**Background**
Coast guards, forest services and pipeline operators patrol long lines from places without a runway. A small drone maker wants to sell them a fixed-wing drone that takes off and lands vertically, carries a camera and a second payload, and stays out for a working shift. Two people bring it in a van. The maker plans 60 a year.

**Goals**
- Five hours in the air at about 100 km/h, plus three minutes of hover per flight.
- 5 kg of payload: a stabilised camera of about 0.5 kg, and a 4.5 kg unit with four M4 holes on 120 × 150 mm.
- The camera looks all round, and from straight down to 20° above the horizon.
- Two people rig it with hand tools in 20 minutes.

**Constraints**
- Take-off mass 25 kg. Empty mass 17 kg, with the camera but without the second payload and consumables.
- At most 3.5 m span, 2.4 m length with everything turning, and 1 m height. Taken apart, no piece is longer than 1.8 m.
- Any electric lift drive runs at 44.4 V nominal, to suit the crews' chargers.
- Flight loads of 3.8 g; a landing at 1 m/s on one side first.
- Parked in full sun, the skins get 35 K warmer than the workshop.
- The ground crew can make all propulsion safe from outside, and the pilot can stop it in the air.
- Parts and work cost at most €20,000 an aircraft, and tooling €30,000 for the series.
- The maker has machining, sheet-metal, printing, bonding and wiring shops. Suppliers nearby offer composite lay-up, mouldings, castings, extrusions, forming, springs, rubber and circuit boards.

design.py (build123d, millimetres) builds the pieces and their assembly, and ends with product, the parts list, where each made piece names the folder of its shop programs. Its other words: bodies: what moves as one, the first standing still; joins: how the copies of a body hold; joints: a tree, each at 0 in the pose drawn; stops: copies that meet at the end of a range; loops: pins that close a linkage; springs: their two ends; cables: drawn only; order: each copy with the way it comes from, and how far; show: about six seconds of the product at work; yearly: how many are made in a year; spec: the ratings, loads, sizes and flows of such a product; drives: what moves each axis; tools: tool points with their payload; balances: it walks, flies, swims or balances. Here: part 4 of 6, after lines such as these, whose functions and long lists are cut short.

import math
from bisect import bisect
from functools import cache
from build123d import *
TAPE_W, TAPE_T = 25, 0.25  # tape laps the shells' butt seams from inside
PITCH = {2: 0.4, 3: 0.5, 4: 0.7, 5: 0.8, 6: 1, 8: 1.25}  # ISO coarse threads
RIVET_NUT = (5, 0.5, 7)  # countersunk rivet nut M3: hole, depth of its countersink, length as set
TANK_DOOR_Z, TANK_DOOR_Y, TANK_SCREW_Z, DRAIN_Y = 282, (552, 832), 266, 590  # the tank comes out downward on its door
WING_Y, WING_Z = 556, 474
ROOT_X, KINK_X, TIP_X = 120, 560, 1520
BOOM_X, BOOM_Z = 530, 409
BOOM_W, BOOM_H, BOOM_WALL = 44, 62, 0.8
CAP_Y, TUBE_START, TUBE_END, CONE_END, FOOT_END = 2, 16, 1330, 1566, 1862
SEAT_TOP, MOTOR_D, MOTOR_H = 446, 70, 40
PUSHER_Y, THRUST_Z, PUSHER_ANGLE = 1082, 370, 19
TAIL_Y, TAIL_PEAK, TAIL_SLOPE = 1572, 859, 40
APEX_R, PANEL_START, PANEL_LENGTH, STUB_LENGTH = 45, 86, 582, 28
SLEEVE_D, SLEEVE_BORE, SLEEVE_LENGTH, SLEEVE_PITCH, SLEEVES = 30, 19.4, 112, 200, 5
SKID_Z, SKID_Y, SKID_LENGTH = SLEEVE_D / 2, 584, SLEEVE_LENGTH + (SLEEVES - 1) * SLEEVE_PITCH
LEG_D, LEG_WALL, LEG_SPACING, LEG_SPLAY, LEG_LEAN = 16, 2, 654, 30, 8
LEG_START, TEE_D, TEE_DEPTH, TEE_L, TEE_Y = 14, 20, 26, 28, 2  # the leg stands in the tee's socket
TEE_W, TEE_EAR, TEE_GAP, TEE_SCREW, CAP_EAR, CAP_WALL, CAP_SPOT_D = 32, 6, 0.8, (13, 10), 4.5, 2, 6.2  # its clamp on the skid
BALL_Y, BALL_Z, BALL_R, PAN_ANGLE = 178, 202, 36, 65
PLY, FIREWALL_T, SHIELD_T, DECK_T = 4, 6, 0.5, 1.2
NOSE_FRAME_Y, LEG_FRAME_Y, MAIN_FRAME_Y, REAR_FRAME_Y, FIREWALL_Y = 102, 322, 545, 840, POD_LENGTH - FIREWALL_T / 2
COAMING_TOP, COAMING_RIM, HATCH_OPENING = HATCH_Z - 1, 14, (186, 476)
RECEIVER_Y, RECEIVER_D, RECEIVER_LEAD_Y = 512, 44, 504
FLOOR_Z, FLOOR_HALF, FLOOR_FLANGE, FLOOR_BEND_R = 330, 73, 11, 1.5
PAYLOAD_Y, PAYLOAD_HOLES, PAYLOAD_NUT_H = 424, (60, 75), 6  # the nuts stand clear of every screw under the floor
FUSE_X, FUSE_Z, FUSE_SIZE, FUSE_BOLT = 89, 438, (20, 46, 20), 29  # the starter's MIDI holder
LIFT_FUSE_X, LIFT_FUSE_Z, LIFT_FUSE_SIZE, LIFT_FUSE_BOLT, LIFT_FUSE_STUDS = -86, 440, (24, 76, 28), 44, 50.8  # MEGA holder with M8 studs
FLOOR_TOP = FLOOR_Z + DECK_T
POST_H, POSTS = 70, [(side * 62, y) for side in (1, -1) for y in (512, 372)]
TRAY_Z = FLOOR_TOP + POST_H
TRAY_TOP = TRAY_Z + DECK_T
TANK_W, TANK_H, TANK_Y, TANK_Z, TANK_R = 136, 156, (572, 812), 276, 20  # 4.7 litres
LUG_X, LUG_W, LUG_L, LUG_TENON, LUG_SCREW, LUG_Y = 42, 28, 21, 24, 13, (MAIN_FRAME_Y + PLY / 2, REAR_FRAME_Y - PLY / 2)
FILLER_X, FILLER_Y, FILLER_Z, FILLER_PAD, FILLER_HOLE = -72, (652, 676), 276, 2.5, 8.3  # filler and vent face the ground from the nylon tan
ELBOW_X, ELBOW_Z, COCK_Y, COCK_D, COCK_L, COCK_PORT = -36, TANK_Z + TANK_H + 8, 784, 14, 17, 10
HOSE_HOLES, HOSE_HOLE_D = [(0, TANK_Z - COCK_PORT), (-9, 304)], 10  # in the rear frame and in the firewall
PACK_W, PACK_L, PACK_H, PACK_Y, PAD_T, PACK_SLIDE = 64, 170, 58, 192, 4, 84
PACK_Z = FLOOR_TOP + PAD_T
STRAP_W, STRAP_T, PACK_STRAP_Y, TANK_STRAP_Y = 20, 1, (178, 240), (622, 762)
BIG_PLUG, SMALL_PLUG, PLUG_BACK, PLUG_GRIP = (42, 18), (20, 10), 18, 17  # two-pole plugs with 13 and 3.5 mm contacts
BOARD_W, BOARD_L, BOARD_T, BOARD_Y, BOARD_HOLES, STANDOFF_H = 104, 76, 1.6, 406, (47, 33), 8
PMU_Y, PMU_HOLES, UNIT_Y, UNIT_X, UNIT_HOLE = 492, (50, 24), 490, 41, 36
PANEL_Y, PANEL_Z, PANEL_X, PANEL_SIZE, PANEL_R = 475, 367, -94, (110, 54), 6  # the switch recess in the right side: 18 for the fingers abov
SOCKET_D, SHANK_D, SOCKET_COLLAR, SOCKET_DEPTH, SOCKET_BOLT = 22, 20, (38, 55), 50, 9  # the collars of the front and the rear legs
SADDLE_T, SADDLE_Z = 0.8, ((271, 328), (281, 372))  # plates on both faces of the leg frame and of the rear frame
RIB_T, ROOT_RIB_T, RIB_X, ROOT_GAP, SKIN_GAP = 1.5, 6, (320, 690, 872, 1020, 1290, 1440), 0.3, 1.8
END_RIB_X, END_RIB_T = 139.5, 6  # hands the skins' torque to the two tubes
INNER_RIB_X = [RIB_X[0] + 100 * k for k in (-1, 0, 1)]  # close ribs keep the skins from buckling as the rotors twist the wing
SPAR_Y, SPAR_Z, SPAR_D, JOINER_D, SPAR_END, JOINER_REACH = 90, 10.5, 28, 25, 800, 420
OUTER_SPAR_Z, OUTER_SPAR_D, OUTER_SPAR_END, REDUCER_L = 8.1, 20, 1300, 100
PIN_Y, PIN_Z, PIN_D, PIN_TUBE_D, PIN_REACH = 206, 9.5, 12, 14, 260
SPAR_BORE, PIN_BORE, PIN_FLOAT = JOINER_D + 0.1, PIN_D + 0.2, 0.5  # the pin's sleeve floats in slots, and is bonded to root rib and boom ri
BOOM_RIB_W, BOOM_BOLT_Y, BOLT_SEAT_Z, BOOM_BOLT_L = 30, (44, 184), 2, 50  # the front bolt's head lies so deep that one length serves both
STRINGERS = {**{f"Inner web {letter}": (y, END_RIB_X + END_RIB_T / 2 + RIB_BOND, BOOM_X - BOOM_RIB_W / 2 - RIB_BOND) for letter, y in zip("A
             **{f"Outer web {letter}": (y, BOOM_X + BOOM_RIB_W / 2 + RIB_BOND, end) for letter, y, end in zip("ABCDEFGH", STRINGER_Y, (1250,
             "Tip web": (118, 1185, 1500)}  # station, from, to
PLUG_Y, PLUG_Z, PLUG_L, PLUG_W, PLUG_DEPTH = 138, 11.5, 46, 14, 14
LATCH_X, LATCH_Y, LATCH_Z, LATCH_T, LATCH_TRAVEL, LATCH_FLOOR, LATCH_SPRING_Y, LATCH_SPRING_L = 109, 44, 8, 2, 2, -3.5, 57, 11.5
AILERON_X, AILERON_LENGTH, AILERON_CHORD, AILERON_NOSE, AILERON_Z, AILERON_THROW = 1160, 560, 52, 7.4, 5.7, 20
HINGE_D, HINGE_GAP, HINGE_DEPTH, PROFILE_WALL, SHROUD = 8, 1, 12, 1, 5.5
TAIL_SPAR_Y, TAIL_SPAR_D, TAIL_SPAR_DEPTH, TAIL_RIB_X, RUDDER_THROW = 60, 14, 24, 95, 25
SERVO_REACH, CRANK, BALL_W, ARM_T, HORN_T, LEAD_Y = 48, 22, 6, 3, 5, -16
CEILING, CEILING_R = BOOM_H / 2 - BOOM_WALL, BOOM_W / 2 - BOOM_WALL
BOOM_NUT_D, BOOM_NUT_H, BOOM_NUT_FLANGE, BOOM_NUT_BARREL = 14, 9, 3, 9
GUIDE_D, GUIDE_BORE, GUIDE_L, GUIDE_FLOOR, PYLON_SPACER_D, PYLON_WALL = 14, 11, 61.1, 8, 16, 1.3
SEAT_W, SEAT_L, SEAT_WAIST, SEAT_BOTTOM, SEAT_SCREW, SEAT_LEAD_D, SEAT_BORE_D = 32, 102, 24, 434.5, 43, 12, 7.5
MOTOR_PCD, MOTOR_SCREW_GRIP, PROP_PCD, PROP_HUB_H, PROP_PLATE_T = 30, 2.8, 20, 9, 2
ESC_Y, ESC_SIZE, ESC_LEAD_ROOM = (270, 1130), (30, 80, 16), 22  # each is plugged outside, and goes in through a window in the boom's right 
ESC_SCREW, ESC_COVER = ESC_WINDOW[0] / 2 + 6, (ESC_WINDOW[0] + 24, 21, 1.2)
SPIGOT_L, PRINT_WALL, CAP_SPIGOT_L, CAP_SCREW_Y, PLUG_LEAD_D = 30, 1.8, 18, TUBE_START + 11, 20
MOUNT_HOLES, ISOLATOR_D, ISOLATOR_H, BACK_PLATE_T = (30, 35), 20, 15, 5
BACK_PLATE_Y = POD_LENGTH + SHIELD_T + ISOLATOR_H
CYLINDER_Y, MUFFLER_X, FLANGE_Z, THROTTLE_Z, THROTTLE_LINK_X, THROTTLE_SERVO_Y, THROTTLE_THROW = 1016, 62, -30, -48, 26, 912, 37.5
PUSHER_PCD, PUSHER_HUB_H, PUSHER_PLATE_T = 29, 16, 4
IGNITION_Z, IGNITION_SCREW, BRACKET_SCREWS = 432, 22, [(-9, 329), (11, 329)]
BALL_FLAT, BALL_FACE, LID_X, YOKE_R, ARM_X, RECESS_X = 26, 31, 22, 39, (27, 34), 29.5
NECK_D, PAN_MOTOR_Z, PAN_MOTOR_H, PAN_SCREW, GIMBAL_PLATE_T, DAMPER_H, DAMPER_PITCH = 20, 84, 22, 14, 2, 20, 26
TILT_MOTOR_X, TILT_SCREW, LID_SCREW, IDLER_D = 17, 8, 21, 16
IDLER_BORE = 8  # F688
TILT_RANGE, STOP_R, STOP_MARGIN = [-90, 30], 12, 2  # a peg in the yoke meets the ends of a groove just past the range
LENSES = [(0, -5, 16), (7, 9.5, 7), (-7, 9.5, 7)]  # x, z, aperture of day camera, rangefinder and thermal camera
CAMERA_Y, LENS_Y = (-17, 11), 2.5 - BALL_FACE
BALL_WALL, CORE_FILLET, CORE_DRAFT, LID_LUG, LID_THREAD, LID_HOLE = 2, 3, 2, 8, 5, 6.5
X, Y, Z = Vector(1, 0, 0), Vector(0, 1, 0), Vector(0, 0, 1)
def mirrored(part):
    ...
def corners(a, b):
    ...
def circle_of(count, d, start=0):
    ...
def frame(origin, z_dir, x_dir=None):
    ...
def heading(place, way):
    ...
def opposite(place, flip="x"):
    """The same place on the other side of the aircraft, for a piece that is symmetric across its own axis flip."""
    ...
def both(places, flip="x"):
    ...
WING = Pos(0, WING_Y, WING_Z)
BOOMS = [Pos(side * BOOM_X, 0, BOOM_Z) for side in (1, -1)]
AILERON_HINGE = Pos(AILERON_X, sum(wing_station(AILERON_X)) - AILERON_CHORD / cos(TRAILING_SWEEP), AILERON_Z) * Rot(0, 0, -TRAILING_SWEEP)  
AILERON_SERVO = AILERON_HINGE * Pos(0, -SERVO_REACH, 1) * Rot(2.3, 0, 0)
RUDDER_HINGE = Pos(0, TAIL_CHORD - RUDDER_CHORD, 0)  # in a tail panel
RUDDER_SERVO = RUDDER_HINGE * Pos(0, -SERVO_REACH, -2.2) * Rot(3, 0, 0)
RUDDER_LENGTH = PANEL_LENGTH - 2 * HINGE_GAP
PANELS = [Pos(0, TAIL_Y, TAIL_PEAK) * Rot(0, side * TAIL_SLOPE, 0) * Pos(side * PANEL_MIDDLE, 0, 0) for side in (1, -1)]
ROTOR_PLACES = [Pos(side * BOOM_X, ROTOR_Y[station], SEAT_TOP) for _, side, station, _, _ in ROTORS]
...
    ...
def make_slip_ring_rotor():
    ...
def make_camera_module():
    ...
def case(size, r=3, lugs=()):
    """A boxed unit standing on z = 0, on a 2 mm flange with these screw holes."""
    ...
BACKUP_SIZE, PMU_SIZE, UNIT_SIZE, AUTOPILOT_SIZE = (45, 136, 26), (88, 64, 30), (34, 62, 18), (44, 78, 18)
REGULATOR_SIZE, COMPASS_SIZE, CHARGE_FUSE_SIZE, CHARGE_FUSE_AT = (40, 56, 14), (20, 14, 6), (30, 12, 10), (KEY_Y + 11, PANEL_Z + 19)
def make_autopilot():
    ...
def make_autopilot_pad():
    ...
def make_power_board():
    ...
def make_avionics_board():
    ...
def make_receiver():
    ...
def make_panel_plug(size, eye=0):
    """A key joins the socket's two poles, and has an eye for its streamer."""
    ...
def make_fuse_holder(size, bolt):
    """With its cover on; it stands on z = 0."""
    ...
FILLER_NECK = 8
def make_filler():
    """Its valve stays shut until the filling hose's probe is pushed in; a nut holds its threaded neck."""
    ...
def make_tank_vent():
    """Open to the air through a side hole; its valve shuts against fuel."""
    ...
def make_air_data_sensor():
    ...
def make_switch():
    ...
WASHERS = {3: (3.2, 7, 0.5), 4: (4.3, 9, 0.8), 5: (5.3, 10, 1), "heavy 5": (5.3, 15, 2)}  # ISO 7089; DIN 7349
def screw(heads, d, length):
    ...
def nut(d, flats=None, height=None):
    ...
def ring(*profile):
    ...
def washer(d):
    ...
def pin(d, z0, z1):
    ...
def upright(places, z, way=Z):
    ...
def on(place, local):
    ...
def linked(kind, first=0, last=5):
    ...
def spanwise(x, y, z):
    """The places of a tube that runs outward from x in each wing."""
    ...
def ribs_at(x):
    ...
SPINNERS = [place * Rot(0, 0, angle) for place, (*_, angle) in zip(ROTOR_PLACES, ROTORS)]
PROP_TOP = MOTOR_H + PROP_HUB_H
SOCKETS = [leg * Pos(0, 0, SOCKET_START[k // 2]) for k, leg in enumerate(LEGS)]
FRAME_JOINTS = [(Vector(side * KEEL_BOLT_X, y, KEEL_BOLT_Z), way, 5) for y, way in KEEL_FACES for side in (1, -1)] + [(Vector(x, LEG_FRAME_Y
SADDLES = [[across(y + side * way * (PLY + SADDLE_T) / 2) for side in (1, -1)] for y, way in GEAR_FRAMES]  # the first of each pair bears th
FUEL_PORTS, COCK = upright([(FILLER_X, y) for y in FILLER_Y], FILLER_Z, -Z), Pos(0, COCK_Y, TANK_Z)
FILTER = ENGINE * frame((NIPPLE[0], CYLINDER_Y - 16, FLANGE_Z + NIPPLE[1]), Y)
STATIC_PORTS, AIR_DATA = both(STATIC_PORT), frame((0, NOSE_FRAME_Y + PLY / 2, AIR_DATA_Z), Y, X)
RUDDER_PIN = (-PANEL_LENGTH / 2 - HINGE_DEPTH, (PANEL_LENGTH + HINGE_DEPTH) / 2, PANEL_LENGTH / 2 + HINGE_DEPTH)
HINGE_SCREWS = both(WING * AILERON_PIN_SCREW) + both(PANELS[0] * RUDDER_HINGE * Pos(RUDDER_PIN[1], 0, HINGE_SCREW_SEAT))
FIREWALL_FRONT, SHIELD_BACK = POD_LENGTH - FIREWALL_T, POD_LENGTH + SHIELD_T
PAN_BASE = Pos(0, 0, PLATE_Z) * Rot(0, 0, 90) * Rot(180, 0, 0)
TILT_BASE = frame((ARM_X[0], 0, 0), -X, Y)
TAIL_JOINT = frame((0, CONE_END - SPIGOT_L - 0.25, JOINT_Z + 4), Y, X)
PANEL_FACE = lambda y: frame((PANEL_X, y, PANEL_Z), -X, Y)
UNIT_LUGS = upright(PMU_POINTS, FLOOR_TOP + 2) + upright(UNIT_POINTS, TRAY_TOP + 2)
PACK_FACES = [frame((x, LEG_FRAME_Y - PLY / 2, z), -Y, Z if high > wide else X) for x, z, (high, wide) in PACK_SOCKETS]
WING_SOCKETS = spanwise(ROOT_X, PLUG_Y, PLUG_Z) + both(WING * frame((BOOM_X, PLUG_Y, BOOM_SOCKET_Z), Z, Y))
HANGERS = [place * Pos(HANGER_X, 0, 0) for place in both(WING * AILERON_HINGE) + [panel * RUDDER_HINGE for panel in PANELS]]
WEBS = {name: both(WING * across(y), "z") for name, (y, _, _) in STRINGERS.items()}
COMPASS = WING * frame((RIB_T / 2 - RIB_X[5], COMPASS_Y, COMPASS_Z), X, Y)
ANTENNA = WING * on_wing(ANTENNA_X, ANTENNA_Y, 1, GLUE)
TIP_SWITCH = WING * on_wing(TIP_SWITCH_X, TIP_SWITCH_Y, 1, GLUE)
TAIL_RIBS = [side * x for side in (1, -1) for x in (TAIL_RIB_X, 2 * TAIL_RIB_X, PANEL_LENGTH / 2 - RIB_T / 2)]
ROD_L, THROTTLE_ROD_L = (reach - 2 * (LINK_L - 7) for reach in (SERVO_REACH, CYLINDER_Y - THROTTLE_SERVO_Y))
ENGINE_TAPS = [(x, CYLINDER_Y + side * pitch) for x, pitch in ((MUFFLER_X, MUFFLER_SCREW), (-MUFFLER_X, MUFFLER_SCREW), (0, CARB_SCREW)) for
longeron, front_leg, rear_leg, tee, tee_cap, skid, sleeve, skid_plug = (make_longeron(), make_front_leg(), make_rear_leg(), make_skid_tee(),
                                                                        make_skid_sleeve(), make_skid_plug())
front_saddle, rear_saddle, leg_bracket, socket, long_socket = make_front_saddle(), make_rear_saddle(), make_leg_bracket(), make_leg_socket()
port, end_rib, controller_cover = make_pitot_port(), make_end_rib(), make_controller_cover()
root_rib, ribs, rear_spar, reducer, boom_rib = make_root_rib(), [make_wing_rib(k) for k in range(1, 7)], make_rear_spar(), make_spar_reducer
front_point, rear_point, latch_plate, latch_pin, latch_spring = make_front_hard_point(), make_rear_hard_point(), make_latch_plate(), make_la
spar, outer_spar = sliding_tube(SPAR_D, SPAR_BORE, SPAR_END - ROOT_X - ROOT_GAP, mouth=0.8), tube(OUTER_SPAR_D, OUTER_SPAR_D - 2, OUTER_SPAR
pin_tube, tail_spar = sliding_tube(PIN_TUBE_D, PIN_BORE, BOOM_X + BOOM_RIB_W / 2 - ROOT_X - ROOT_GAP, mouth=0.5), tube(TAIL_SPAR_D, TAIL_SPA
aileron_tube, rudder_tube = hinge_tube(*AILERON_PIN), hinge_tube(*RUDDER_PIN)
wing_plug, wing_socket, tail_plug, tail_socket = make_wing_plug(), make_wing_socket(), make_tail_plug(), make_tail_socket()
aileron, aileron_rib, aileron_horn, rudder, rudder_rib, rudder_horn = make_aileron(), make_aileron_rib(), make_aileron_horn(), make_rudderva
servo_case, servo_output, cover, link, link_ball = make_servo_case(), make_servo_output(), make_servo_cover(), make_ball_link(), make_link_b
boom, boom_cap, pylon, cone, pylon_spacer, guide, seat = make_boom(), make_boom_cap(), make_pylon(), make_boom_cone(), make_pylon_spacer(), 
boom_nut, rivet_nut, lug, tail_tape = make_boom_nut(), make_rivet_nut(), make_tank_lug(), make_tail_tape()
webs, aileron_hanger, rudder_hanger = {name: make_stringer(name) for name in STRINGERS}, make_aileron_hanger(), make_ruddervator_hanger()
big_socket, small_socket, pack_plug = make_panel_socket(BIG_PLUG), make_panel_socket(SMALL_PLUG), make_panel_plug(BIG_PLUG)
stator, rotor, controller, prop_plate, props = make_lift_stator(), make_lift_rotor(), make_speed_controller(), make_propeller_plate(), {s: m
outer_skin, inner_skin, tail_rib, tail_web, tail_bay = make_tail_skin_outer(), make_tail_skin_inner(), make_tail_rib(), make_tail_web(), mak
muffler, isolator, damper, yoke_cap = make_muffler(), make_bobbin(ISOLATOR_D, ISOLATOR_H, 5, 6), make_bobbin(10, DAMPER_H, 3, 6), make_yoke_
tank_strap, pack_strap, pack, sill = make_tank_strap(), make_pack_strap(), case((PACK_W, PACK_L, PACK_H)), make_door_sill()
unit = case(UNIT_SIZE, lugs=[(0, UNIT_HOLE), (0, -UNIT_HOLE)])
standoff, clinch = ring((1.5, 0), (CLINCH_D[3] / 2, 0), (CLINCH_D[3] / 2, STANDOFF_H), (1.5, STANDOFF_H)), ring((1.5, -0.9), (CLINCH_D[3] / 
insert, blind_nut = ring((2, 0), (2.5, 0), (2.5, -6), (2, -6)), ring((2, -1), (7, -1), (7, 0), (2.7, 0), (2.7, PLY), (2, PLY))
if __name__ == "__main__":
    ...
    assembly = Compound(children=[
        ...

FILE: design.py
        *[Pos(side * LUG_X, y, TANK_Z + PLY / 2) * Rot(0, 0, turn) * lug for y, turn in zip(LUG_Y, (0, 180)) for side in (1, -1)],  # Tank lug
        *[p * screw("button", 4, 16) for p in upright(TANK_SCREWS, TANK_SCREW_Z, -Z)],  # Tank screw
        frame((0, 0, PITOT_Z), Y) * port,  # Pitot port-1
        *[p * port for p in STATIC_PORTS],  # Static port
        AIR_DATA * make_air_data_sensor(),  # Air data sensor-1
        *[frame(p - way * (PLY / 2 + WASHERS[4][2]), -way) * screw("button", 4, 16) for p, way, _ in FRAME_JOINTS],  # Frame bolt
        *[frame(p - way * PLY / 2, -way) * washer(4) for p, way, _ in FRAME_JOINTS],  # Frame washer
        *[frame(p + way * (PLY / 2 + flange), way) * nut(4) for p, way, flange in FRAME_JOINTS],  # Frame nut

        *[p * front_saddle for p in SADDLES[0]],  # Front saddle
        *[p * rear_saddle for p in SADDLES[1]],  # Rear saddle
        *[p * leg_bracket for p in BRACKETS],  # Leg bracket
        *[p * hole * Pos(0, 0, PLY + 2 * SADDLE_T) * screw("button", 5, 12) for p in BRACKETS for hole in BRACKET_HOLES],  # Saddle bolt
        *[p * socket for p in SOCKETS[:2]],  # Leg socket
        *[p * long_socket for p in SOCKETS[2:]],  # Long leg socket
        *[p * Pos(0, 0, LEG_START) * front_leg for p in LEGS[:2]],  # Front leg
        *[p * Pos(0, 0, LEG_START) * rear_leg for p in LEGS[2:]],  # Rear leg
        *[p * frame((0, -SOCKET_D / 2, SOCKET_BOLT), -Y) * screw("button", 4, 30) for p in SOCKETS],  # Leg bolt
        *[p * frame((0, SOCKET_D / 2, SOCKET_BOLT), Y) * nut(4) for p in SOCKETS],  # Leg nut
        *[p * tee for p in FEET],  # Skid tee
        *[p * Pos(0, TEE_Y, 0) * tee_cap for p in FEET],  # Tee cap
        *[q * screw("button", 3, 12) for p in FEET for q in on(p, upright(TEE_SCREWS, -CAP_EAR, -Z))],  # Skid screw
        *[p * Rot(0, -side * LEG_SPLAY, 0) * skid for p, side in zip(SKIDS, (1, -1))],  # Skid
        *[p * frame((0, k * SLEEVE_PITCH - SKID_LENGTH / 2, 0), Y) * sleeve for p in SKIDS for k in range(SLEEVES)],  # Skid sleeve
        *[p * frame((0, end * SKID_LENGTH / 2, 0), end * Y) * skid_plug for p in SKIDS for end in (-1, 1)],  # Skid plug

        WING * make_wing_root_left(),  # Wing root left-1
        WING * make_wing_root_right(),  # Wing root right-1
        WING * frame((-JOINER_REACH, SPAR_Y, SPAR_Z), X) * sliding_tube(JOINER_D, JOINER_D - 4, 2 * JOINER_REACH, 1.4),  # Wing joiner-1
        WING * frame((-PIN_REACH, PIN_Y, PIN_Z), X) * sliding_tube(PIN_D, PIN_D - 4, 2 * PIN_REACH, 1.4),  # Incidence pin-1
        *[p * latch_plate for p in ribs_at(LATCH_X)],  # Latch plate
        *[p * latch_spring for p in both(WING * Pos(LATCH_X, LATCH_SPRING_Y, LATCH_FLOOR))],  # Latch spring
        *[p * pin(2, 0, 16) for p in spanwise(ROOT_X - 16.5, LATCH_SPRING_Y, LATCH_Z + 6)],  # Latch keeper
        *[p * latch_pin for p in both(WING * frame((ROOT_X + ROOT_GAP, LATCH_Y, LATCH_Z), -X))],  # Latch pin
        *[p * washer(5) for p in spanwise(ROOT_X + ROOT_GAP + ROOT_RIB_T, LATCH_Y, LATCH_Z)],  # Latch washer
        *[p * nut(5) for p in spanwise(ROOT_X + ROOT_GAP + ROOT_RIB_T + WASHERS[5][2], LATCH_Y, LATCH_Z)],  # Latch nut
        WING * make_upper_skin_left(),  # Upper skin left-1
        WING * make_upper_skin_right(),  # Upper skin right-1
        WING * make_lower_skin_left(),  # Lower skin left-1
        WING * make_lower_skin_right(),  # Lower skin right-1
        WING * make_wing_tape(),  # Wing tape left-1
        WING * mirrored(make_wing_tape()),  # Wing tape right-1
        WING * make_wing_tip_left(),  # Wing tip left-1
        WING * make_wing_tip_right(),  # Wing tip right-1
        *[p * screw("pan", 2.2, 6.5) for p in both(on(WING, TIP_SCREWS))],  # Tip screw
        *[p * root_rib for p in ribs_at(ROOT_X + ROOT_GAP + ROOT_RIB_T / 2)],  # Root rib
        *[p * end_rib for p in ribs_at(END_RIB_X)],  # End rib
        *[p * ribs[0] for x in INNER_RIB_X for p in ribs_at(x)],  # Wing rib A

        *[p * ribs[1] for p in ribs_at(RIB_X[1])],  # Wing rib B
        *[p * ribs[2] for p in ribs_at(RIB_X[2])],  # Wing rib C
        *[p * ribs[3] for p in ribs_at(RIB_X[3])],  # Wing rib D
        *[p * ribs[4] for p in ribs_at(RIB_X[4])],  # Wing rib E
        *[p * ribs[5] for p in ribs_at(RIB_X[5])],  # Wing rib F
        *[p * webs["Inner web A"] for p in WEBS["Inner web A"]],  # Inner web A
        *[p * webs["Inner web B"] for p in WEBS["Inner web B"]],  # Inner web B
        *[p * webs["Inner web C"] for p in WEBS["Inner web C"]],  # Inner web C
        *[p * webs["Inner web D"] for p in WEBS["Inner web D"]],  # Inner web D
        *[p * webs["Inner web E"] for p in WEBS["Inner web E"]],  # Inner web E
        *[p * webs["Inner web F"] for p in WEBS["Inner web F"]],  # Inner web F
        *[p * webs["Inner web G"] for p in WEBS["Inner web G"]],  # Inner web G
        *[p * webs["Inner web H"] for p in WEBS["Inner web H"]],  # Inner web H
        *[p * webs["Outer web A"] for p in WEBS["Outer web A"]],  # Outer web A
        *[p * webs["Outer web B"] for p in WEBS["Outer web B"]],  # Outer web B
        *[p * webs["Outer web C"] for p in WEBS["Outer web C"]],  # Outer web C
        *[p * webs["Outer web D"] for p in WEBS["Outer web D"]],  # Outer web D
        *[p * webs["Outer web E"] for p in WEBS["Outer web E"]],  # Outer web E
        *[p * webs["Outer web F"] for p in WEBS["Outer web F"]],  # Outer web F
        *[p * webs["Outer web G"] for p in WEBS["Outer web G"]],  # Outer web G
        *[p * webs["Outer web H"] for p in WEBS["Outer web H"]],  # Outer web H
        *[p * webs["Tip web"] for p in WEBS["Tip web"]],  # Tip web
        *[p * rear_spar for p in both(WING * REAR_SPAR, "z")],  # Rear spar
        *[p * spar for p in spanwise(ROOT_X + ROOT_GAP, SPAR_Y, SPAR_Z)],  # Main spar
        *[p * outer_spar for p in spanwise(SPAR_END - REDUCER_L, SPAR_Y, OUTER_SPAR_Z)],  # Outer spar
        *[p * reducer for p in spanwise(SPAR_END - REDUCER_L, SPAR_Y, SPAR_Z)],  # Spar reducer
        *[p * pin_tube for p in spanwise(ROOT_X + ROOT_GAP, PIN_Y, PIN_Z)],  # Pin sleeve
        *[p * boom_rib for p in both(WING * Pos(BOOM_X, 0, 0))],  # Boom rib
        *[p * front_point for p in both(WING * Pos(BOOM_X, BOOM_BOLT_Y[0], BUSH_Z[0][0]))],  # Front hard point
        *[p * rear_point for p in both(WING * Pos(BOOM_X, BOOM_BOLT_Y[1], BUSH_Z[1][0]))],  # Rear hard point
        WING * make_inner_hinge_left(),  # Inner hinge left-1
        WING * make_outer_hinge_left(),  # Outer hinge left-1
        WING * make_inner_hinge_right(),  # Inner hinge right-1
        WING * make_outer_hinge_right(),  # Outer hinge right-1
        WING * AILERON_SERVO * make_wing_bay_left(),  # Wing bay left-1
        opposite(WING * AILERON_SERVO) * make_wing_bay_right(),  # Wing bay right-1
        ANTENNA * make_stub_antenna(),  # Stub antenna-1
        TIP_SWITCH * make_tip_switch(),  # Tip switch-1
        COMPASS * case(COMPASS_SIZE, 2),  # Compass-1
        *[p * wing_socket for p in WING_SOCKETS],  # Wing socket
        *[p * Pos(0, 0, ROOT_GAP) * Rot(0, 180, 0) * wing_plug for p in WING_SOCKETS],  # Wing plug

        *[p * aileron for p in linked("surface", 0, 2)],  # Aileron
        *[p * Pos(k * (AILERON_LENGTH - SURFACE_RIB_T) / 2, 0, 0) * aileron_rib for p in linked("surface", 0, 2) for k in (0, 1, -1)],  # Aileron rib
        *[p * aileron_tube for p in both(WING * AILERON_HINGE, "z")],  # Aileron hinge
        *[p * aileron_horn for p in linked("horn", 0, 2)],  # Aileron horn
        *[p * aileron_hanger for p in HANGERS[:2]],  # Aileron hanger
        *[p * rudder for p in linked("surface", 2, 4)],  # Ruddervator
        *[p * Pos(k * (RUDDER_LENGTH - SURFACE_RIB_T) / 2, 0, 0) * rudder_rib for p in linked("surface", 2, 4) for k in (0, 1, -1)],  # Ruddervator rib
        *[p * rudder_tube for p in both(PANELS[0] * RUDDER_HINGE, "z")],  # Ruddervator hinge
        *[p * screw("pan", 2.2, 13) for p in HINGE_SCREWS],  # Hinge screw
        *[p * rudder_horn for p in linked("horn", 2, 4)],  # Ruddervator horn
        *[p * rudder_hanger for p in HANGERS[2:]],  # Ruddervator hanger
        *[p * servo_case for p in linked("servo")],  # Servo
        *[p * servo_output for p in linked("arm")],  # Servo arm
        *[p * screw("pan", 2.2, 8) for p in linked("lug screw")],  # Servo screw
        *[p * cover for p in linked("cover", 0, 4)],  # Servo cover
        *[p * screw("pan", 2.2, 6.5) for p in linked("cover screw", 0, 4)],  # Cover screw
        *[p * link for p in linked("link")],  # Ball link
        *[p * link_ball for p in linked("link")],  # Link ball
        *[p * pin(3, -ROD_L, 0) for p in linked("rod", 0, 4)],  # Pushrod
        *[p * pin(3, -THROTTLE_ROD_L, 0) for p in linked("rod", 4)],  # Throttle rod
        *[p * nut(3) for p in linked("rod nut")],  # Rod nut
        *[p * screw("cap", 2, 10) for p in linked("arm screw") + linked("horn screw", 4)],  # Arm screw
        *[p * screw("cap", 2, 14) for p in linked("horn screw", 0, 4)],  # Horn screw
        *[p * nut(2) for p in linked("nut", 0, 4)],  # Horn nut

        *[p * boom for p in BOOMS],  # Boom
        *[p * boom_cap for p in BOOMS],  # Boom cap
        *[p * frame((0, CAP_SCREW_Y, 2 - BOOM_H / 2), -Z) * insert for p in BOOMS],  # Cap insert
        *[p * frame((0, CAP_SCREW_Y, -BOOM_H / 2), -Z) * screw("button", 4, 12) for p in BOOMS],  # Cap screw
        *[p * Pos(0, WING_Y + PLUG_Y, BOOM_H / 2) * make_grommet(PLUG_LEAD_D, 17.6, 5, (1, 1)) for p in BOOMS],  # Boom grommet
        *[p * Pos(0, 0, -1.2) * make_grommet(SEAT_LEAD_D, 9, 8, (0.15, 1)) for p in ROTOR_PLACES],  # Lead sleeve
        *[p * pylon for p in BOOMS],  # Pylon
        *[p * cone for p in BOOMS],  # Boom cone
        *[p * Pos(0, y, BOOM_H / 2) * pylon_spacer for p in BOOMS for y in WING_BOLT_Y],  # Pylon spacer
        *[p * Pos(0, y, CEILING) * boom_nut for p in BOOMS for y in BOOM_NUT_Y],  # Boom nut
        *[p * Pos(0, WING_BOLT_Y[1], CEILING) * guide for p in BOOMS],  # Bolt guide
        *[p * screw("cap", 6, BOOM_BOLT_L) for p in both(WING * Pos(BOOM_X, BOOM_BOLT_Y[0], BOLT_SEAT_Z))],  # Front boom bolt
        *[p * frame((0, WING_BOLT_Y[1], CEILING - GUIDE_FLOOR), -Z) * screw("cap", 6, BOOM_BOLT_L) for p in BOOMS],  # Rear boom bolt
        *[p * Pos(-BOOM_W / 2, y, 0) * controller for y in ESC_Y for p in BOOMS],  # Speed controller
        *[p * chordwise(-BOOM_W / 2 - ESC_COVER[2] / 2) * Pos(y, 0, 0) * controller_cover for y in ESC_Y for p in BOOMS],  # Controller cover
        *[p * frame((-BOOM_W / 2, y, 0), -X) * rivet_nut for p in BOOMS for y in ESC_SCREW_Y],  # Controller nut
        *[p * frame((-BOOM_W / 2 - ESC_COVER[2], y, 0), -X) * screw("button", 3, 8) for p in BOOMS for y in ESC_SCREW_Y],  # Controller screw
        *[p * seat for p in ROTOR_PLACES],  # Motor seat
        *[p * Pos(0, side * SEAT_SCREW, 0) * screw("button", 6, 20) for p in ROTOR_PLACES for side in (-1, 1)],  # Seat screw
        *[p * stator for p in ROTOR_PLACES],  # Lift stator
        *[q * screw("cap", 4, 10) for p in ROTOR_PLACES for q in on(p, upright(MOTOR_HOLES, -MOTOR_SCREW_GRIP, -Z))],  # Motor screw
        *[p * rotor for p in SPINNERS],  # Lift rotor
        *[SPINNERS[k] * Pos(0, 0, MOTOR_H) * props[-1] for k in (0, 3)],  # Propeller CW
        *[SPINNERS[k] * Pos(0, 0, MOTOR_H) * props[1] for k in (1, 2)],  # Propeller CCW
        *[p * Pos(0, 0, PROP_TOP + PROP_PLATE_T / 2) * prop_plate for p in SPINNERS],  # Propeller plate
        *[q * screw("cap", 3, 18) for p in SPINNERS for q in on(p, upright(circle_of(4, PROP_PCD, 45), PROP_TOP + PROP_PLATE_T))],  # Propeller screw

        Pos(0, TAIL_Y, TAIL_PEAK) * make_tail_apex(),  # Tail apex-1
        BOOMS[0] * make_tail_foot_left(),  # Tail foot left-1
        BOOMS[1] * make_tail_foot_right(),  # Tail foot right-1
        *[p * outer_skin for p in PANELS],  # Tail skin outer
        *[p * inner_skin for p in PANELS],  # Tail skin inner
        *[p * tail_tape for p in PANELS],  # Tail tape
        *[p * chordwise(x) * tail_rib for p in PANELS for x in TAIL_RIBS],  # Tail rib
        *[p * across(TAIL_WEB_Y) * tail_web for p in PANELS],  # Tail web
        *[p * frame((-PANEL_LENGTH / 2 - TAIL_SPAR_DEPTH, TAIL_SPAR_Y, 0), X) * tail_spar for p in PANELS],  # Tail spar
        *[p * RUDDER_SERVO * tail_bay for p in PANELS],  # Tail bay
        *[p * TAIL_JOINT * tail_socket for p in BOOMS],  # Tail socket
        *[p * TAIL_JOINT * Rot(0, 180, 0) * tail_plug for p in BOOMS],  # Tail plug
        *[p * frame((0, LOCK_Y, LOCK_Z + 3), -Z) * insert for p in BOOMS],  # Tail insert
        *[p * frame((0, LOCK_Y, LOCK_Z - 1), -Z) * screw("button", 4, 12) for p in BOOMS],  # Tail screw

        ENGINE * make_engine(),  # Engine-1
        PUSHER * make_crankshaft(),  # Crankshaft-1
        PUSHER * make_pusher_propeller(),  # Pusher propeller-1
        PUSHER * Pos(0, 0, PUSHER_HUB_H + PUSHER_PLATE_T / 2) * make_pusher_plate(),  # Pusher plate-1
        *[p * screw("cap", 5, 30) for p in on(PUSHER, upright(circle_of(4, PUSHER_PCD, 45), PUSHER_HUB_H + PUSHER_PLATE_T))],  # Pusher bolt
        *[ENGINE * Pos(side * MUFFLER_X, CYLINDER_Y, FLANGE_Z) * muffler for side in (1, -1)],  # Muffler
        ENGINE * Pos(0, CYLINDER_Y, FLANGE_Z) * make_carburettor(),  # Carburettor-1
        THROTTLE * make_throttle(),  # Throttle-1
        *[p * screw("cap", 4, 40) for p in on(ENGINE, upright(ENGINE_TAPS, FLANGE_Z - UNDER_H, -Z))],  # Flange screw
        *[frame((x, SHIELD_BACK, z), Y) * isolator for x, z in MOUNTS],  # Isolator
        *[frame((x, FIREWALL_FRONT - WASHERS["heavy 5"][2], z), -Y) * screw("cap", 5, 14) for x, z in MOUNTS],  # Firewall screw
        *[frame((x, FIREWALL_FRONT, z), -Y) * washer("heavy 5") for x, z in MOUNTS],  # Firewall washer
        *[frame((x, BACK_PLATE_Y + BACK_PLATE_T, z), Y) * screw("cap", 5, 10) for x, z in MOUNTS],  # Engine screw
        *[frame((x, SHIELD_BACK, z), Y) * make_grommet(9, 5.1) for x, z in SMALL_GROMMETS],  # Small grommet
        frame((0, SHIELD_BACK, THRUST_Z), Y) * make_grommet(16, 11),  # Large grommet-1
        *[frame((x, y, z), Y) * make_grommet(HOSE_HOLE_D, HOSE_D + 0.1) for (x, z), y in zip(HOSE_HOLES, (REAR_FRAME_Y + PLY / 2, SHIELD_BACK))],  # Hose grommet
        FILTER * make_fuel_filter(),  # Fuel filter-1
        THROTTLE_SERVO * make_throttle_bracket(),  # Throttle bracket-1
        *[frame((x, SHIELD_BACK, z), Y) * screw("pan", 2.9, 16) for x, z in BRACKET_SCREWS],  # Bracket screw
        frame((0, FIREWALL_FRONT, IGNITION_Z), -Y, X) * make_ignition_unit(),  # Ignition unit-1
        *[frame((side * IGNITION_SCREW, SHIELD_BACK, IGNITION_Z), Y) * screw("button", 3, 12) for side in (1, -1)],  # Ignition screw
        Pos(0, 0, TANK_Z) * make_fuel_tank(),  # Fuel tank-1
        COCK * make_cock_body(),  # Fuel cock-1
        COCK * make_cock_plug(),  # Cock plug-1
        *[across(y) * tank_strap for y in TANK_STRAP_Y],  # Tank strap

        GIMBAL * Pos(0, 0, PLATE_Z + GIMBAL_PLATE_T / 2) * make_gimbal_plate(),  # Gimbal plate-1
        *[p * damper for p in upright(DAMPER_POINTS, FLOOR_Z - DAMPER_H)],  # Damper
        *[p * screw("button", 3, 6) for p in upright(DAMPER_POINTS, FLOOR_TOP) + upright(DAMPER_POINTS, BALL_Z + PLATE_Z, -Z)],  # Damper screw
        GIMBAL * PAN_BASE * gimbal_stator(*PAN_MOTOR),  # Pan stator-1
        BALL * PAN_BASE * gimbal_rotor(*PAN_MOTOR),  # Pan rotor-1
        *[p * screw("button", 3, 8) for p in on(GIMBAL, upright([(0, PAN_SCREW), (0, -PAN_SCREW)], PLATE_Z + GIMBAL_PLATE_T)) + on(BALL, upright([(0, PAN_SCREW), (0, -PAN_SCREW)], PAN_MOTOR_Z - 3, -Z))],  # Pan screw
        GIMBAL * Pos(0, 0, PLATE_Z + GIMBAL_PLATE_T) * make_slip_ring_body(),  # Slip ring-1
        BALL * Pos(0, 0, PLATE_Z + GIMBAL_PLATE_T) * make_slip_ring_rotor(),  # Slip ring rotor-1
        BALL * make_yoke(),  # Yoke-1
        *[BALL * frame((0, 0, 0), side * X) * yoke_cap for side in (1, -1)],  # Yoke cap
        BALL * TILT_BASE * gimbal_stator(*TILT_MOTOR),  # Tilt stator-1
        BALL * TILT_BASE * gimbal_rotor(*TILT_MOTOR),  # Tilt rotor-1
        *[BALL * frame((x, side * TILT_SCREW, 0), way) * screw("cap", 2, 6) for x, way in ((RECESS_X, X), (TILT_MOTOR_X - 2, -X)) for side in (1, -1)],  # Tilt screw
        BALL * frame((-RECESS_X, 0, 0), X) * make_tilt_pivot(),  # Tilt pivot-1
        BALL * frame((-RECESS_X, 0, -STOP_R), X) * pin(2, 0, 6),  # Tilt stop-1
        BALL * frame((-RECESS_X, 0, 0), X) * ring((1.9, -1.6), (3.5, -1.6), (3.5, -1), (2.45, -1), (2.45, 8.8), (1.9, 8.8)),  # Lead bush-1
        BALL * frame((-BALL_FLAT, 0, 0), X) * ring((IDLER_BORE / 2, 0), (5.3, 0), (5.3, 5), (IDLER_BORE / 2, 5)),  # Idler inner ring-1
        BALL * frame((-BALL_FLAT, 0, 0), X) * ring((5.35, 0.3), (6.7, 0.3), (6.7, 0), (IDLER_D / 2, 0), (IDLER_D / 2, 4), (9, 4), (9, 5), (6.7, 5), (6.7, 4.7), (5.35, 4.7)),  # Idler outer ring-1
        BALL * make_camera_ball(),  # Camera ball-1
        BALL * make_ball_lid(),  # Ball lid-1
        *[BALL * frame((2 - BALL_FLAT, 0, side * LID_SCREW), -X) * screw("cap", 2, 6) for side in (1, -1)],  # Lid screw
        BALL * make_camera_module(),  # Camera module-1
        BALL * frame((0, CAMERA_Y[1], 0), Y, X) * case((22, 22, 4), 2),  # Gimbal controller-1
        *[BALL * frame((x, -BALL_FACE, z), Y) * pin(d, 0, 1) for x, z, d in LENSES[:1]],  # Camera window
        *[BALL * frame((x, -BALL_FACE, z), Y) * pin(d, 0, 1) for x, z, d in LENSES[1:2]],  # Sensor window
        *[BALL * frame((x, -BALL_FACE, z), Y) * pin(d, 0, 1) for x, z, d in LENSES[2:]],  # Thermal window

        Pos(0, PACK_Y, FLOOR_TOP + PAD_T / 2) * make_battery_pad(),  # Battery pad-1
        *[Pos(side * (PACK_W + 1) / 2, PACK_Y, PACK_Z) * pack for side in (1, -1)],  # Lift battery
        Pos(0, PACK_Y, PACK_Z + PACK_H) * case(BACKUP_SIZE),  # Backup battery-1
        *[across(y) * pack_strap for y in PACK_STRAP_Y],  # Battery strap
        *[p * standoff for z in (FLOOR_Z, TRAY_Z) for p in upright(BOARD_POINTS, z)],  # Standoff
        *[p * clinch for p in upright(PMU_POINTS, FLOOR_Z, -Z) + upright(UNIT_POINTS, TRAY_Z, -Z)],  # Clinch nut
        Pos(0, BOARD_Y, FLOOR_Z + STANDOFF_H) * make_power_board(),  # Power board-1
        Pos(0, BOARD_Y, TRAY_Z + STANDOFF_H) * make_avionics_board(),  # Avionics board-1
        *[p * screw("button", 3, 6) for z in (FLOOR_Z, TRAY_Z) for p in upright(BOARD_POINTS, z + STANDOFF_H + BOARD_T)],  # Board screw
        Pos(0, PMU_Y, FLOOR_TOP) * case(PMU_SIZE, lugs=corners(*PMU_HOLES)),  # Power management unit-1
        Pos(UNIT_X, UNIT_Y, TRAY_TOP) * unit,  # Radio modem-1
        Pos(-UNIT_X, UNIT_Y, TRAY_TOP) * unit,  # Charger-1
        *[p * washer(3) for p in UNIT_LUGS],  # Unit washer
        *[p * Pos(0, 0, WASHERS[3][2]) * screw("button", 3, 6) for p in UNIT_LUGS],  # Unit screw
        *[p * nut(3, 5.5, POST_H) for p in upright(POSTS, FLOOR_TOP)],  # Tray post
        *[p * screw("button", 3, 8) for p in upright(POSTS, FLOOR_Z, -Z) + upright(POSTS, TRAY_TOP)],  # Post screw
        Pos(0, 0, TRAY_Z + DECK_T / 2) * make_avionics_tray(),  # Avionics tray-1
        Pos(0, UNIT_Y, TRAY_TOP + PAD_T / 2) * make_autopilot_pad(),  # Autopilot pad-1
        Pos(0, UNIT_Y, TRAY_TOP + PAD_T) * make_autopilot(),  # Autopilot-1
        Pos(0, RECEIVER_Y, COAMING_TOP) * make_receiver(),  # Satellite receiver-1
        Location() * make_switch_recess(),  # Switch recess-1
        PANEL_FACE(SWITCH_Y) * make_switch(),  # Stop switch-1
        PANEL_FACE(SWITCH_Y) * nut(6, 8, 2),  # Switch nut-1
        PANEL_FACE(KEY_Y) * big_socket,  # Arming socket-1
        PANEL_FACE(KEY_Y) * make_panel_plug(BIG_PLUG, 6),  # Arming key-1
        PANEL_FACE(MASTER_Y) * small_socket,  # Master socket-1
        PANEL_FACE(MASTER_Y) * make_panel_plug(SMALL_PLUG, 5),  # Master key-1
        *[p * big_socket for p in PACK_FACES[:2]],  # Battery socket
        *[p * pack_plug for p in PACK_FACES[:2]],  # Battery plug
        PACK_FACES[2] * small_socket,  # Backup socket-1
        PACK_FACES[2] * make_panel_plug(SMALL_PLUG),  # Backup plug-1
        FUEL_PORTS[0] * make_filler(),  # Filler-1
        FUEL_PORTS[1] * make_tank_vent(),  # Tank vent-1
        *[p * frame((0, 0, -FILLER_PAD), -Z, Y) * nut(8) for p in FUEL_PORTS],  # Filler nut
        frame((LIFT_FUSE_X, LEG_FRAME_Y + PLY / 2, LIFT_FUSE_Z), Y, X) * make_fuse_holder(LIFT_FUSE_SIZE, LIFT_FUSE_BOLT),  # Lift fuse-1
        frame((FUSE_X, LEG_FRAME_Y + PLY / 2, FUSE_Z), Y, X) * make_fuse_holder(FUSE_SIZE, FUSE_BOLT),  # Starter fuse-1
        frame((PANEL_X + RECESS_T, *CHARGE_FUSE_AT), X, Y) * case(CHARGE_FUSE_SIZE),  # Charge fuse-1
        frame((0, UNIT_Y, TRAY_Z), -Z, X) * case(REGULATOR_SIZE),  # Servo regulator-1
    ])


# ======================================================================== The product
GREY, DARK, BLACK, WOOD, NYLON, BRIGHT = "#7c818b paint", "#1b1c1e paint", "black plastic", "birch", "#d8d6cf plastic", "aluminium"
PC, ASA, PLYWOOD, PA12, ALU, HARD_ALU, SHEET_ALU, STAINLESS = "PC", "ASA", "plywood", "PA12", "aluminium 6061-T6", "aluminium 7075-T6", "aluminium 5052-H32", "stainless steel 304"
LEFT_RIGHT = ("left", "right")


def made(material, finish, *names, **more):
    return {name: {"folder": name.lower().replace(" ", "_"), "material": material, "finish": finish, **more} for name in names}


def bought(name, what, finish, grams, material=None, threads=None, **more):
    return {name: {"bought": what, "finish": finish, "grams": grams, **({"material": material} if material else {}), **({"threads": threads} if threads else {}), **more}}


def tapped(d, starts, way, depth, male=False, pitch=None):
    return [{"male": male, "d": d, "pitch": pitch or PITCH[d], "from": list(Vector(p)), "to": list(Vector(p) + way * depth)} for p in starts]


def carbon(name, d, inner, length, plies=""):
    return bought(name, f"roll-wrapped carbon tube {d:g} x {inner:g} x {length:.0f}{plies}", "#1c1c1e plastic", round(1.55e-3 * math.pi / 4 * (d * d - inner * inner) * length), "carbon fibre")


def copies(name, *numbers):
    return [f"{name}-{n}" for each in numbers or (1,) for n in (each if isinstance(each, range) else [each])]


def share(name, k, count):
    """The k-th set of so many copies."""
    return copies(name, range(k * count + 1, (k + 1) * count + 1))


def joined(how, first, *others):
    return [[other, first, how] for each in others for other in ([each] if isinstance(each, str) else each)]

def put(names, way=None, travel=60, **more):
    return {"put": [names] if isinstance(names, str) else names, **({"from": list(Vector(way)), "travel": travel} if way is not None else {}), **more}


def group(name, steps, way=None, travel=60, **more):
    return [{"group": name, "steps": steps}, put("@" + name, way, travel, **more)]


LIFT_MOTOR = "brushless outrunner motor 6220, 170 rpm/V, 12S, 2.6 kW"
SERVO = "brushless servo 15 mm, 7.4 to 8.4 V, 2 N m, magnetic encoder, with 22 mm arm"
PETROL = "two-stroke flat-twin petrol motor 40 cc, 2.8 kW, with 500 W starter-generator"
CARB, LINK, IDLER = "diaphragm carburettor 13 mm with throttle lever", "ball link M3 with 2 mm bore", "flanged ball bearing F688-2Z, 8 x 16 x 5"
PAN, TILT, SLIP = "hollow-shaft gimbal motor 3506 with encoder, 15 V", "gimbal motor 2204 with encoder, 15 V", "capsule slip ring 12.4 mm, 18 ways, 2 A, for 100 Mbit Ethernet"
TAPE, SOFT_TAPE = f"glass-fibre tape {TAPE_W} wide, laid in epoxy", f"polyester tape {TAPE_W} wide, laid in polyurethane"
BIG, SMALL, TAPS = "13 mm contacts, 300 A", "3.5 mm contacts, 30 A and 60 A for 10 s", "8 signal pins for cell taps and thermistor"
COCK_NAME = "quarter-turn petrol cock M10 x 1, FKM seals, with 4 mm nipple"

pieces = {
    **made(PC, GREY, "Pod left", "Pod right", "Hatch"),
    **made(ASA, GREY, "Upper skin left", "Upper skin right", "Lower skin left", "Lower skin right", "Tail skin outer", "Tail skin inner", "Aileron", "Ruddervator", "Servo cover"),
    **made(ASA, "#7c818b plastic", *(f"Wing rib {k}" for k in "ABCDEF"), "Rear spar", "Tail rib", "Tail web"),
    **made(PLYWOOD, WOOD, "Hatch frame", "Coaming", "Nose frame", "Leg frame", "Main frame", "Rear frame", "End frame", "Firewall", "Door sill", "Longeron", "Tank tray", "Tank lug", "Root rib", "End rib"),
    **made(PA12, GREY, "Wing root left", "Wing root right", "Wing tip left", "Wing tip right", "Boom cap", "Pylon", "Boom cone", "Tail apex", "Tail foot left", "Tail foot right", "Aileron horn", "Ruddervator horn", "Switch recess", "Payload door", "Tank door"),
    **made(PA12, NYLON, "Hatch hook", "Hatch boss left", "Hatch boss right", "Spar reducer", "Boom rib", "Inner hinge left", "Outer hinge left", "Inner hinge right", "Outer hinge right",
           "Wing bay left", "Wing bay right", "Tail bay", "Aileron rib", "Ruddervator rib", "Throttle bracket", "Aileron hanger", "Ruddervator hanger"),
    **made(PA12, DARK, "Yoke", "Yoke cap"),
    **made("aluminium A356", DARK, "Camera ball", threads=tapped(2, LID_HOLES, X, LID_THREAD)),
    **made(PA12, DARK, "Ball lid"),
    **made(SHEET_ALU, BRIGHT, "Floor", "Avionics tray", "Gimbal plate", "Heat shield"),
    **made(SHEET_ALU, GREY, "Controller cover"),
    **made(ALU, DARK, "Propeller plate", "Pusher plate"),
    **made(HARD_ALU, DARK, "Leg socket", "Long leg socket"),
    **made(HARD_ALU, "#3a3c3f paint", "Front leg", "Rear leg"),
    **made(HARD_ALU, "#3a3c3f paint", "Skid tee", threads=tapped(3, [(x, y, TEE_GAP / 2) for x, y in TEE_SCREWS], Z, 9)),
    **made(HARD_ALU, BRIGHT, "Skid", "Front saddle", "Rear saddle"),
    **made(HARD_ALU, BRIGHT, "Leg bracket", threads=tapped(5, [hole.position for hole in BRACKET_HOLES], heading(BRACKET_BASE, -Z), 9)),
    **made(ALU, BRIGHT, "Tee cap", "Front hard point", "Bolt guide", "Pylon spacer", "Tilt pivot"),
    **made(ALU, GREY, "Motor seat", "Pitot port"), **made(ALU, GREY, "Static port", folder="pitot_port"),
    **made(ALU, BRIGHT, "Rear hard point", threads=tapped(6, [(0, 0, 0)], Z, BUSH_Z[1][1] - BUSH_Z[1][0])),
    **made("stainless steel 303", "stainless steel", "Boom nut", threads=tapped(6, [(0, 0, -BOOM_NUT_H)], Z, BOOM_NUT_H)),
    **made(STAINLESS, "stainless steel", "Latch plate", "Latch spring"),
    **made("stainless steel 303", "stainless steel", "Latch pin", threads=tapped(5, [(0, 0, -1.5)], -Z, 12.5, True)),
    **made("foam", "black foam", "Skid sleeve", "Hatch seal", "Battery pad", "Autopilot pad"),
    **made("foam", "#e6e0c8 foam", *STRINGERS),  # rigid structural foam
    **made("FR4", "green", "Power board", "Avionics board"),
    **bought("Boom", f"roll-wrapped oval carbon tube {BOOM_H} x {BOOM_W} x {BOOM_WALL}, {TUBE_END - TUBE_START} long, plies at 0, 45 and 90 degrees, slotted, drilled and painted", GREY,
             round(1.55e-3 * BOOM_WALL * (math.pi * (BOOM_W - BOOM_WALL) + 2 * (BOOM_H - BOOM_W)) * (TUBE_END - TUBE_START)), "carbon fibre"),
    **carbon("Wing joiner", JOINER_D, JOINER_D - 4, 2 * JOINER_REACH, ", ground to h9, ends chamfered"), **carbon("Incidence pin", PIN_D, PIN_D - 4, 2 * PIN_REACH, ", ground to h9, ends chamfered"),
    **carbon("Main spar", SPAR_D, SPAR_BORE, SPAR_END - ROOT_X, ", telescopic, plies at 0 and 45 degrees"), **carbon("Outer spar", OUTER_SPAR_D, OUTER_SPAR_D - 2, OUTER_SPAR_END - SPAR_END + REDUCER_L),
    **carbon("Pin sleeve", PIN_TUBE_D, PIN_BORE, BOOM_X + BOOM_RIB_W / 2 - ROOT_X, ", telescopic"), **carbon("Tail spar", TAIL_SPAR_D, TAIL_SPAR_D - 2, PANEL_LENGTH + 2 * TAIL_SPAR_DEPTH),
    **carbon("Aileron hinge", HINGE_D, HINGE_D - 2, AILERON_PIN[2] - AILERON_PIN[0], ", chamfered and cross-drilled"),
    **carbon("Ruddervator hinge", HINGE_D, HINGE_D - 2, RUDDER_PIN[2] - RUDDER_PIN[0], ", chamfered and cross-drilled"),
    **{name: {"bought": TAPE, "finish": "#cfd6c4 plastic", "material": "glass fibre", "grams": round(1.7e-3 * TAPE_W * TAPE_T * (end - start), 1)} for name, (start, end, _) in POD_TAPES.items()},
    **{name: {"bought": SOFT_TAPE, "finish": "#e4e4dc plastic", "material": "PET", "grams": round(1.3e-3 * TAPE_W * TAPE_T * length, 1)}
       for name, length in {"Wing tape left": TIP_X - ROOT_X, "Wing tape right": TIP_X - ROOT_X, "Tail tape": PANEL_LENGTH}.items()},
    **bought("Lift stator", LIFT_MOTOR, DARK, 275, "aluminium", tapped(4, [(x, y, 0) for x, y in MOTOR_HOLES], Z, 9)),
    **bought("Lift rotor", LIFT_MOTOR, DARK, 175, "aluminium", tapped(3, [(x, y, MOTOR_H) for x, y in circle_of(4, PROP_PCD, 45)], -Z, 9)),
    **bought("Propeller CW", "carbon propeller 24 x 8, clockwise", "#b4b4b8 paint", 55, "carbon fibre"),
    **bought("Propeller CCW", "carbon propeller 24 x 8, anticlockwise", "#b4b4b8 paint", 55, "carbon fibre"),
    **bought("Pusher propeller", "carbon pusher propeller 20 x 12", "#6f706d paint", 95, "carbon fibre"),
    **bought("Speed controller", "brushless speed controller 12S, 80 A, its battery current limited to 60 A, with heat spreader and 4 mm bullet plugs", DARK, 75, "aluminium"),
    **bought("Controller nut", "countersunk stainless rivet nut M3", "stainless steel", 0.7, STAINLESS, tapped(3, [(0, 0, -RIVET_NUT[2])], Z, 2 * RIVET_NUT[2] / 3), set=True),
    **bought("Servo", SERVO, "#9c1f2a paint", 36, "aluminium"),
    **bought("Servo arm", SERVO, BRIGHT, 5, "steel", tapped(2, [(ARM_X_RANGE[1], 0, -CRANK)], -X, ARM_T)),
    **bought("Ball link", LINK, BLACK, 0.6, "PA6", tapped(3, [(0, LINK_L, 0)], -Y, 9)), **bought("Link ball", LINK, "brass", 0.5, "brass"),
    **bought("Engine", PETROL, "#55575a paint", 1310, "aluminium", tapped(4, [(x, y, FLANGE_Z) for x, y in ENGINE_TAPS], Z, 10)),
    **bought("Crankshaft", PETROL, "steel", 200, "steel", tapped(5, [(x, y, 0) for x, y in circle_of(4, PUSHER_PCD, 45)], -Z, 12)),
    **bought("Muffler", "aluminium muffler for a 20 cc cylinder", DARK, 55, "aluminium"),
    **bought("Carburettor", CARB, BRIGHT, 70, "aluminium", tapped(6, [(NIPPLE[0], -16, NIPPLE[1])], Y, FILTER_NECK + 2)), **bought("Throttle", CARB, "brass", 10, "brass", tapped(2, [(ARM_X_RANGE[1], 0, -CRANK)], -X, ARM_T)),
    **bought("Ignition unit", "twin electronic ignition unit 6 to 8.4 V, 0.8 A, with tachometer output and fail-off PWM kill input", BRIGHT, 130, "aluminium", tapped(3, [(side * IGNITION_SCREW, 0, 0) for side in (1, -1)], Z, 8)),
    **bought("Isolator", "silicone isolator 20 x 15, M5 both ends", "black rubber", 12, "silicone", tapped(5, [(0, 0, 0)], Z, 6) + tapped(5, [(0, 0, ISOLATOR_H)], -Z, 6)),
    **bought("Damper", "rubber isolator 10 x 20, M3 both ends", "black rubber", 3, "rubber NR", tapped(3, [(0, 0, 0)], Z, 6) + tapped(3, [(0, 0, DAMPER_H)], -Z, 6)),
    **bought("Small grommet", "push-in silicone grommet 9 x 5", "black rubber", 0.5, "silicone"), **bought("Large grommet", "push-in silicone grommet 16 x 11", "black rubber", 1.3, "silicone"),
    **bought("Hose grommet", "push-in FKM grommet 10 x 6", "black rubber", 0.9, "rubber FKM"),
    **bought("Boom grommet", "push-in silicone grommet 20 x 17.6", "black rubber", 0.6, "silicone"), **bought("Lead sleeve", "silicone cable sleeve 12 x 9", "black rubber", 0.6, "silicone"),
    **bought("Idler inner ring", IDLER, "steel", 1.3, "steel"), **bought("Idler outer ring", IDLER, "steel", 2.7, "steel"),
    **bought("Lead bush", "nylon cable bush 5 x 4", NYLON, 0.1, "PA6"),
    **bought("Fuel tank", "petrol tank 4.7 L with weighted pick-up, M10 x 1 outlet, and barbed 4 mm nipples for filling and vent", "#e8e4d4 plastic", 270, "HDPE",
             tapped(COCK_NECK[0], [(0, COCK_Y, 0)], Z, COCK_NECK[1] + 1, pitch=1)),
    **bought("Fuel cock", COCK_NAME, BRIGHT, 9, "aluminium", tapped(COCK_NECK[0], [(0, 0, COCK_NECK[1])], -Z, COCK_NECK[1], True, 1)), **bought("Cock plug", COCK_NAME, "brass", 8, "brass"),
    **bought("Filler", "self-sealing bulkhead fuelling valve M8", BRIGHT, 6, "aluminium", tapped(8, [(0, 0, -FILLER_NECK)], Z, FILLER_NECK, True)),
    **bought("Tank vent", "bulkhead tank vent M8 with roll-over valve", BRIGHT, 4, "aluminium", tapped(8, [(0, 0, -FILLER_NECK)], Z, FILLER_NECK, True)),
    **bought("Fuel filter", "screw-in petrol filter M6, 40 micron", BRIGHT, 9, "aluminium", tapped(6, [(0, 0, FILTER_NECK)], -Z, FILTER_NECK, True)),
    **bought("Lift fuse", "MEGA fuse 300 A, 70 V, in a covered holder", BLACK, 75, "PA6"), **bought("Starter fuse", "MIDI fuse 50 A, 58 V, in a covered holder", BLACK, 30, "PA6"),
    **bought("Charge fuse", "blade fuse 10 A, 58 V, in a sealed in-line holder", BLACK, 8, "PA6"),
    **bought("Firewall washer", "heavy washer DIN 7349 M5, 15 x 2", "zinc steel", 2.4, "steel"),
    **bought("Tank strap", "hook-and-loop webbing strap 20 x 650", "black fabric", 10, "fabric"), **bought("Battery strap", "hook-and-loop webbing strap 20 x 500", "black fabric", 8, "fabric"),
    **bought("Pan stator", PAN, DARK, 38, "aluminium", tapped(3, [(side * PAN_SCREW, 0, 0) for side in (1, -1)], Z, 0.4 * PAN_MOTOR_H)),
    **bought("Pan rotor", PAN, DARK, 26, "aluminium", tapped(3, [(side * PAN_SCREW, 0, PAN_MOTOR_H) for side in (1, -1)], -Z, 0.5 * PAN_MOTOR_H)),
    **bought("Tilt stator", TILT, DARK, 14, "aluminium", tapped(2, [(side * TILT_SCREW, 0, 0) for side in (1, -1)], Z, 0.4 * TILT_MOTOR[1])),
    **bought("Tilt rotor", TILT, DARK, 10, "aluminium", tapped(2, [(side * TILT_SCREW, 0, TILT_MOTOR[1]) for side in (1, -1)], -Z, 0.5 * TILT_MOTOR[1])),
    **bought("Slip ring", SLIP, BLACK, 7, "PA6"), **bought("Slip ring rotor", SLIP, BLACK, 3, "PA6"),
    **bought("Camera module", "day and thermal camera module with rangefinder and Ethernet video, 15 V, 4 W", BLACK, 48, "aluminium"),
    **bought("Gimbal controller", "two-axis gimbal controller with inertial sensor, 15 V, 2 W", "#1d6b35 plastic", 5, "FR4"),
    **bought("Camera window", "coated glass window 16 x 1", "clear", 0.5, "glass"), **bought("Sensor window", "coated glass window 7 x 1", "clear", 0.1, "glass"),
    **bought("Thermal window", "coated germanium window 7 x 1, 8 to 14 micrometres", "#33343c plastic", 0.2, "germanium"),
    **bought("Lift battery", "lithium polymer battery pack 6S 22.2 V, 10 Ah, 25 C, with protection board and thermistor", "#22406e plastic", 1330),
    **bought("Backup battery", "lithium polymer battery pack 6S 22.2 V, 2 Ah, 30 C, with protection board and thermistor", "#22406e plastic", 300),
    **bought("Power management unit", "power management unit with starter driver, start input and backup voltage output; 24 V 170 W from the generator alone; backed up: 24 V 180 W, 15 V 108 W, 8 V 42 W", DARK, 260, "aluminium"),
    **bought("Charger", "balancing charger module 24 V to 12S, 3 A, with enable input, cell cut-off and two thermistor inputs", BRIGHT, 105, "aluminium"),
    **bought("Servo regulator", "servo supply module 24 V to 8.4 V, 12 A", BRIGHT, 40, "aluminium"),
    **bought("Radio modem", "radio modem with serial control link and Ethernet video, 15 V, 6 W", DARK, 60, "aluminium"),
    **bought("Autopilot", "autopilot with three inertial sensors and CAN bus, 5 V, 3 W", "#d2691e plastic", 75, "aluminium"),
    **bought("Air data sensor", "airspeed sensor and barometer on CAN bus, 5 to 12 V, 0.5 W, with three 4 mm nipples", BLACK, 14, "ABS"),
    **bought("Satellite receiver", "satellite receiver, 5 V", BLACK, 30, "ABS"), **bought("Compass", "compass on CAN bus, 5 to 12 V", BLACK, 4, "ABS"), **bought("Stub antenna", "stub antenna 2.4 GHz, panel mount", "#4a4d55 plastic", 3, "ABS"),
    **bought("Wing plug", "keyed blind-mate plug, 2 x 150 A, 10 signal pins and 1 coaxial", BLACK, 19, "PA6"), **bought("Wing socket", "keyed blind-mate socket, 2 x 150 A, 10 signal pins and 1 coaxial", BLACK, 19, "PA6"),
    **bought("Tail plug", "keyed blind-mate plug, 3 pins, 5 A", BLACK, 2, "PA6"), **bought("Tail socket", "keyed blind-mate socket, 3 pins, 5 A", BLACK, 2, "PA6"),
    **bought("Arming socket", f"two-pole panel socket, {BIG}, screw terminals", "#e0b818 plastic", 45, "PA6"), **bought("Arming key", f"anti-spark loop key, {BIG}", "#c0281e plastic", 52, "PA6"),
    **bought("Master socket", f"two-pole panel socket, {SMALL}", "#e0b818 plastic", 6, "PA6"), **bought("Master key", f"anti-spark loop key, {SMALL}", "#c0281e plastic", 7, "PA6"),
    **bought("Battery socket", f"keyed two-pole panel socket, {BIG}, {TAPS}", "#e0b818 plastic", 47, "PA6"), **bought("Battery plug", f"keyed two-pole plug, {BIG}, {TAPS}", "#e0b818 plastic", 40, "PA6"),
    **bought("Backup socket", f"keyed two-pole panel socket, {SMALL}", "#e0b818 plastic", 6, "PA6"), **bought("Backup plug", f"keyed two-pole plug, {SMALL}", "#e0b818 plastic", 5, "PA6"),
    **bought("Stop switch", "two-pole toggle switch 28 V 5 A, sealed, M6 bush", "steel", 5, threads=tapped(6, [(0, 0, 5)], -Z, 5 + RECESS_T, True, 0.75)),
    **bought("Tip switch", "sealed two-pole toggle switch with locking lever and gold contacts, in a bond-on bezel", "#c0281e plastic", 5, "PA6"),
    **bought("Switch nut", "panel nut M6 x 0.75", "zinc steel", 0.4, "steel", tapped(6, [(0, 0, 0)], Z, 2, pitch=0.75)),
    **bought("Skid plug", "tube end plug 20", BLACK, 2, "ABS"),
    **bought("Blind nut", "bond-in flange nut M4", "zinc steel", 2, "steel", tapped(4, [(0, 0, -1)], Z, PLY + 1)),
    **bought("Tray post", "aluminium hexagon spacer M3 x 70", BRIGHT, 4, "aluminium", tapped(3, [(0, 0, 0)], Z, 10) + tapped(3, [(0, 0, POST_H)], -Z, 10)),
    **{name: {"bought": what} for what, names in {
        "ISO4762 M2x6": ["Tilt screw", "Lid screw"], "ISO4762 M2x10": ["Arm screw"], "ISO4762 M2x14": ["Horn screw"], "ISO4762 M3x18": ["Propeller screw"], "ISO4762 M4x10": ["Motor screw"],
        "ISO4762 M4x40": ["Hatch screw", "Flange screw"], "ISO4762 M5x10": ["Engine screw"], "ISO4762 M5x14": ["Firewall screw"], "ISO4762 M5x30": ["Pusher bolt"],
        f"ISO4762 M6x{BOOM_BOLT_L}": ["Front boom bolt", "Rear boom bolt"], "ISO7380 M3x6": ["Damper screw", "Board screw", "Unit screw"], "ISO7380 M3x8": ["Pan screw", "Post screw", "Controller screw"],
        "ISO7380 M3x12": ["Ignition screw", "Skid screw"], "ISO7380 M4x12": ["Door screw", "Firewall bolt", "Cap screw", "Tail screw"],
        "ISO7380 M4x16": ["Tank screw", "Frame bolt"], "ISO7380 M4x30": ["Leg bolt"], "ISO7380 M5x12": ["Saddle bolt"], "ISO7380 M6x20": ["Seat screw"],
        "TAPPING 2.2x6.5": ["Cover screw", "Tip screw"], "TAPPING 2.2x8": ["Servo screw"], "TAPPING 2.2x13": ["Hinge screw"], "TAPPING 2.9x16": ["Bracket screw"],
        "ISO4032 M2": ["Horn nut"], "ISO4032 M3": ["Rod nut"], "ISO10511 M4": ["Frame nut", "Leg nut"], "ISO7040 M5": ["Latch nut"], "ISO4035 M8": ["Filler nut"],
        "ISO7089 M3": ["Unit washer"], "ISO7089 M4": ["Frame washer"], "ISO7089 M5": ["Latch washer"], "ISO2338 2x16": ["Latch keeper"], "ISO2338 2x6": ["Tilt stop"], "INSERT M4x6": ["Tail insert", "Cap insert"], "STANDOFF M3x8": ["Standoff"],
        "CLINCH M3": ["Clinch nut"], f"STANDOFF M4x{PAYLOAD_NUT_H}": ["Payload nut"], f"ROD M3x{ROD_L}": ["Pushrod"], f"ROD M3x{THROTTLE_ROD_L}": ["Throttle rod"]}.items() for name in names},
}

# ---- What moves
PROPELLERS = ["Propeller CW-1", "Propeller CCW-1", "Propeller CCW-2", "Propeller CW-2"]
WINDOWS = ["Camera window-1", "Sensor window-1", "Thermal window-1"]
KIND = ["Aileron", "Aileron", "Ruddervator", "Ruddervator"]
RODS = copies("Pushrod", range(1, 5)) + ["Throttle rod-1"]
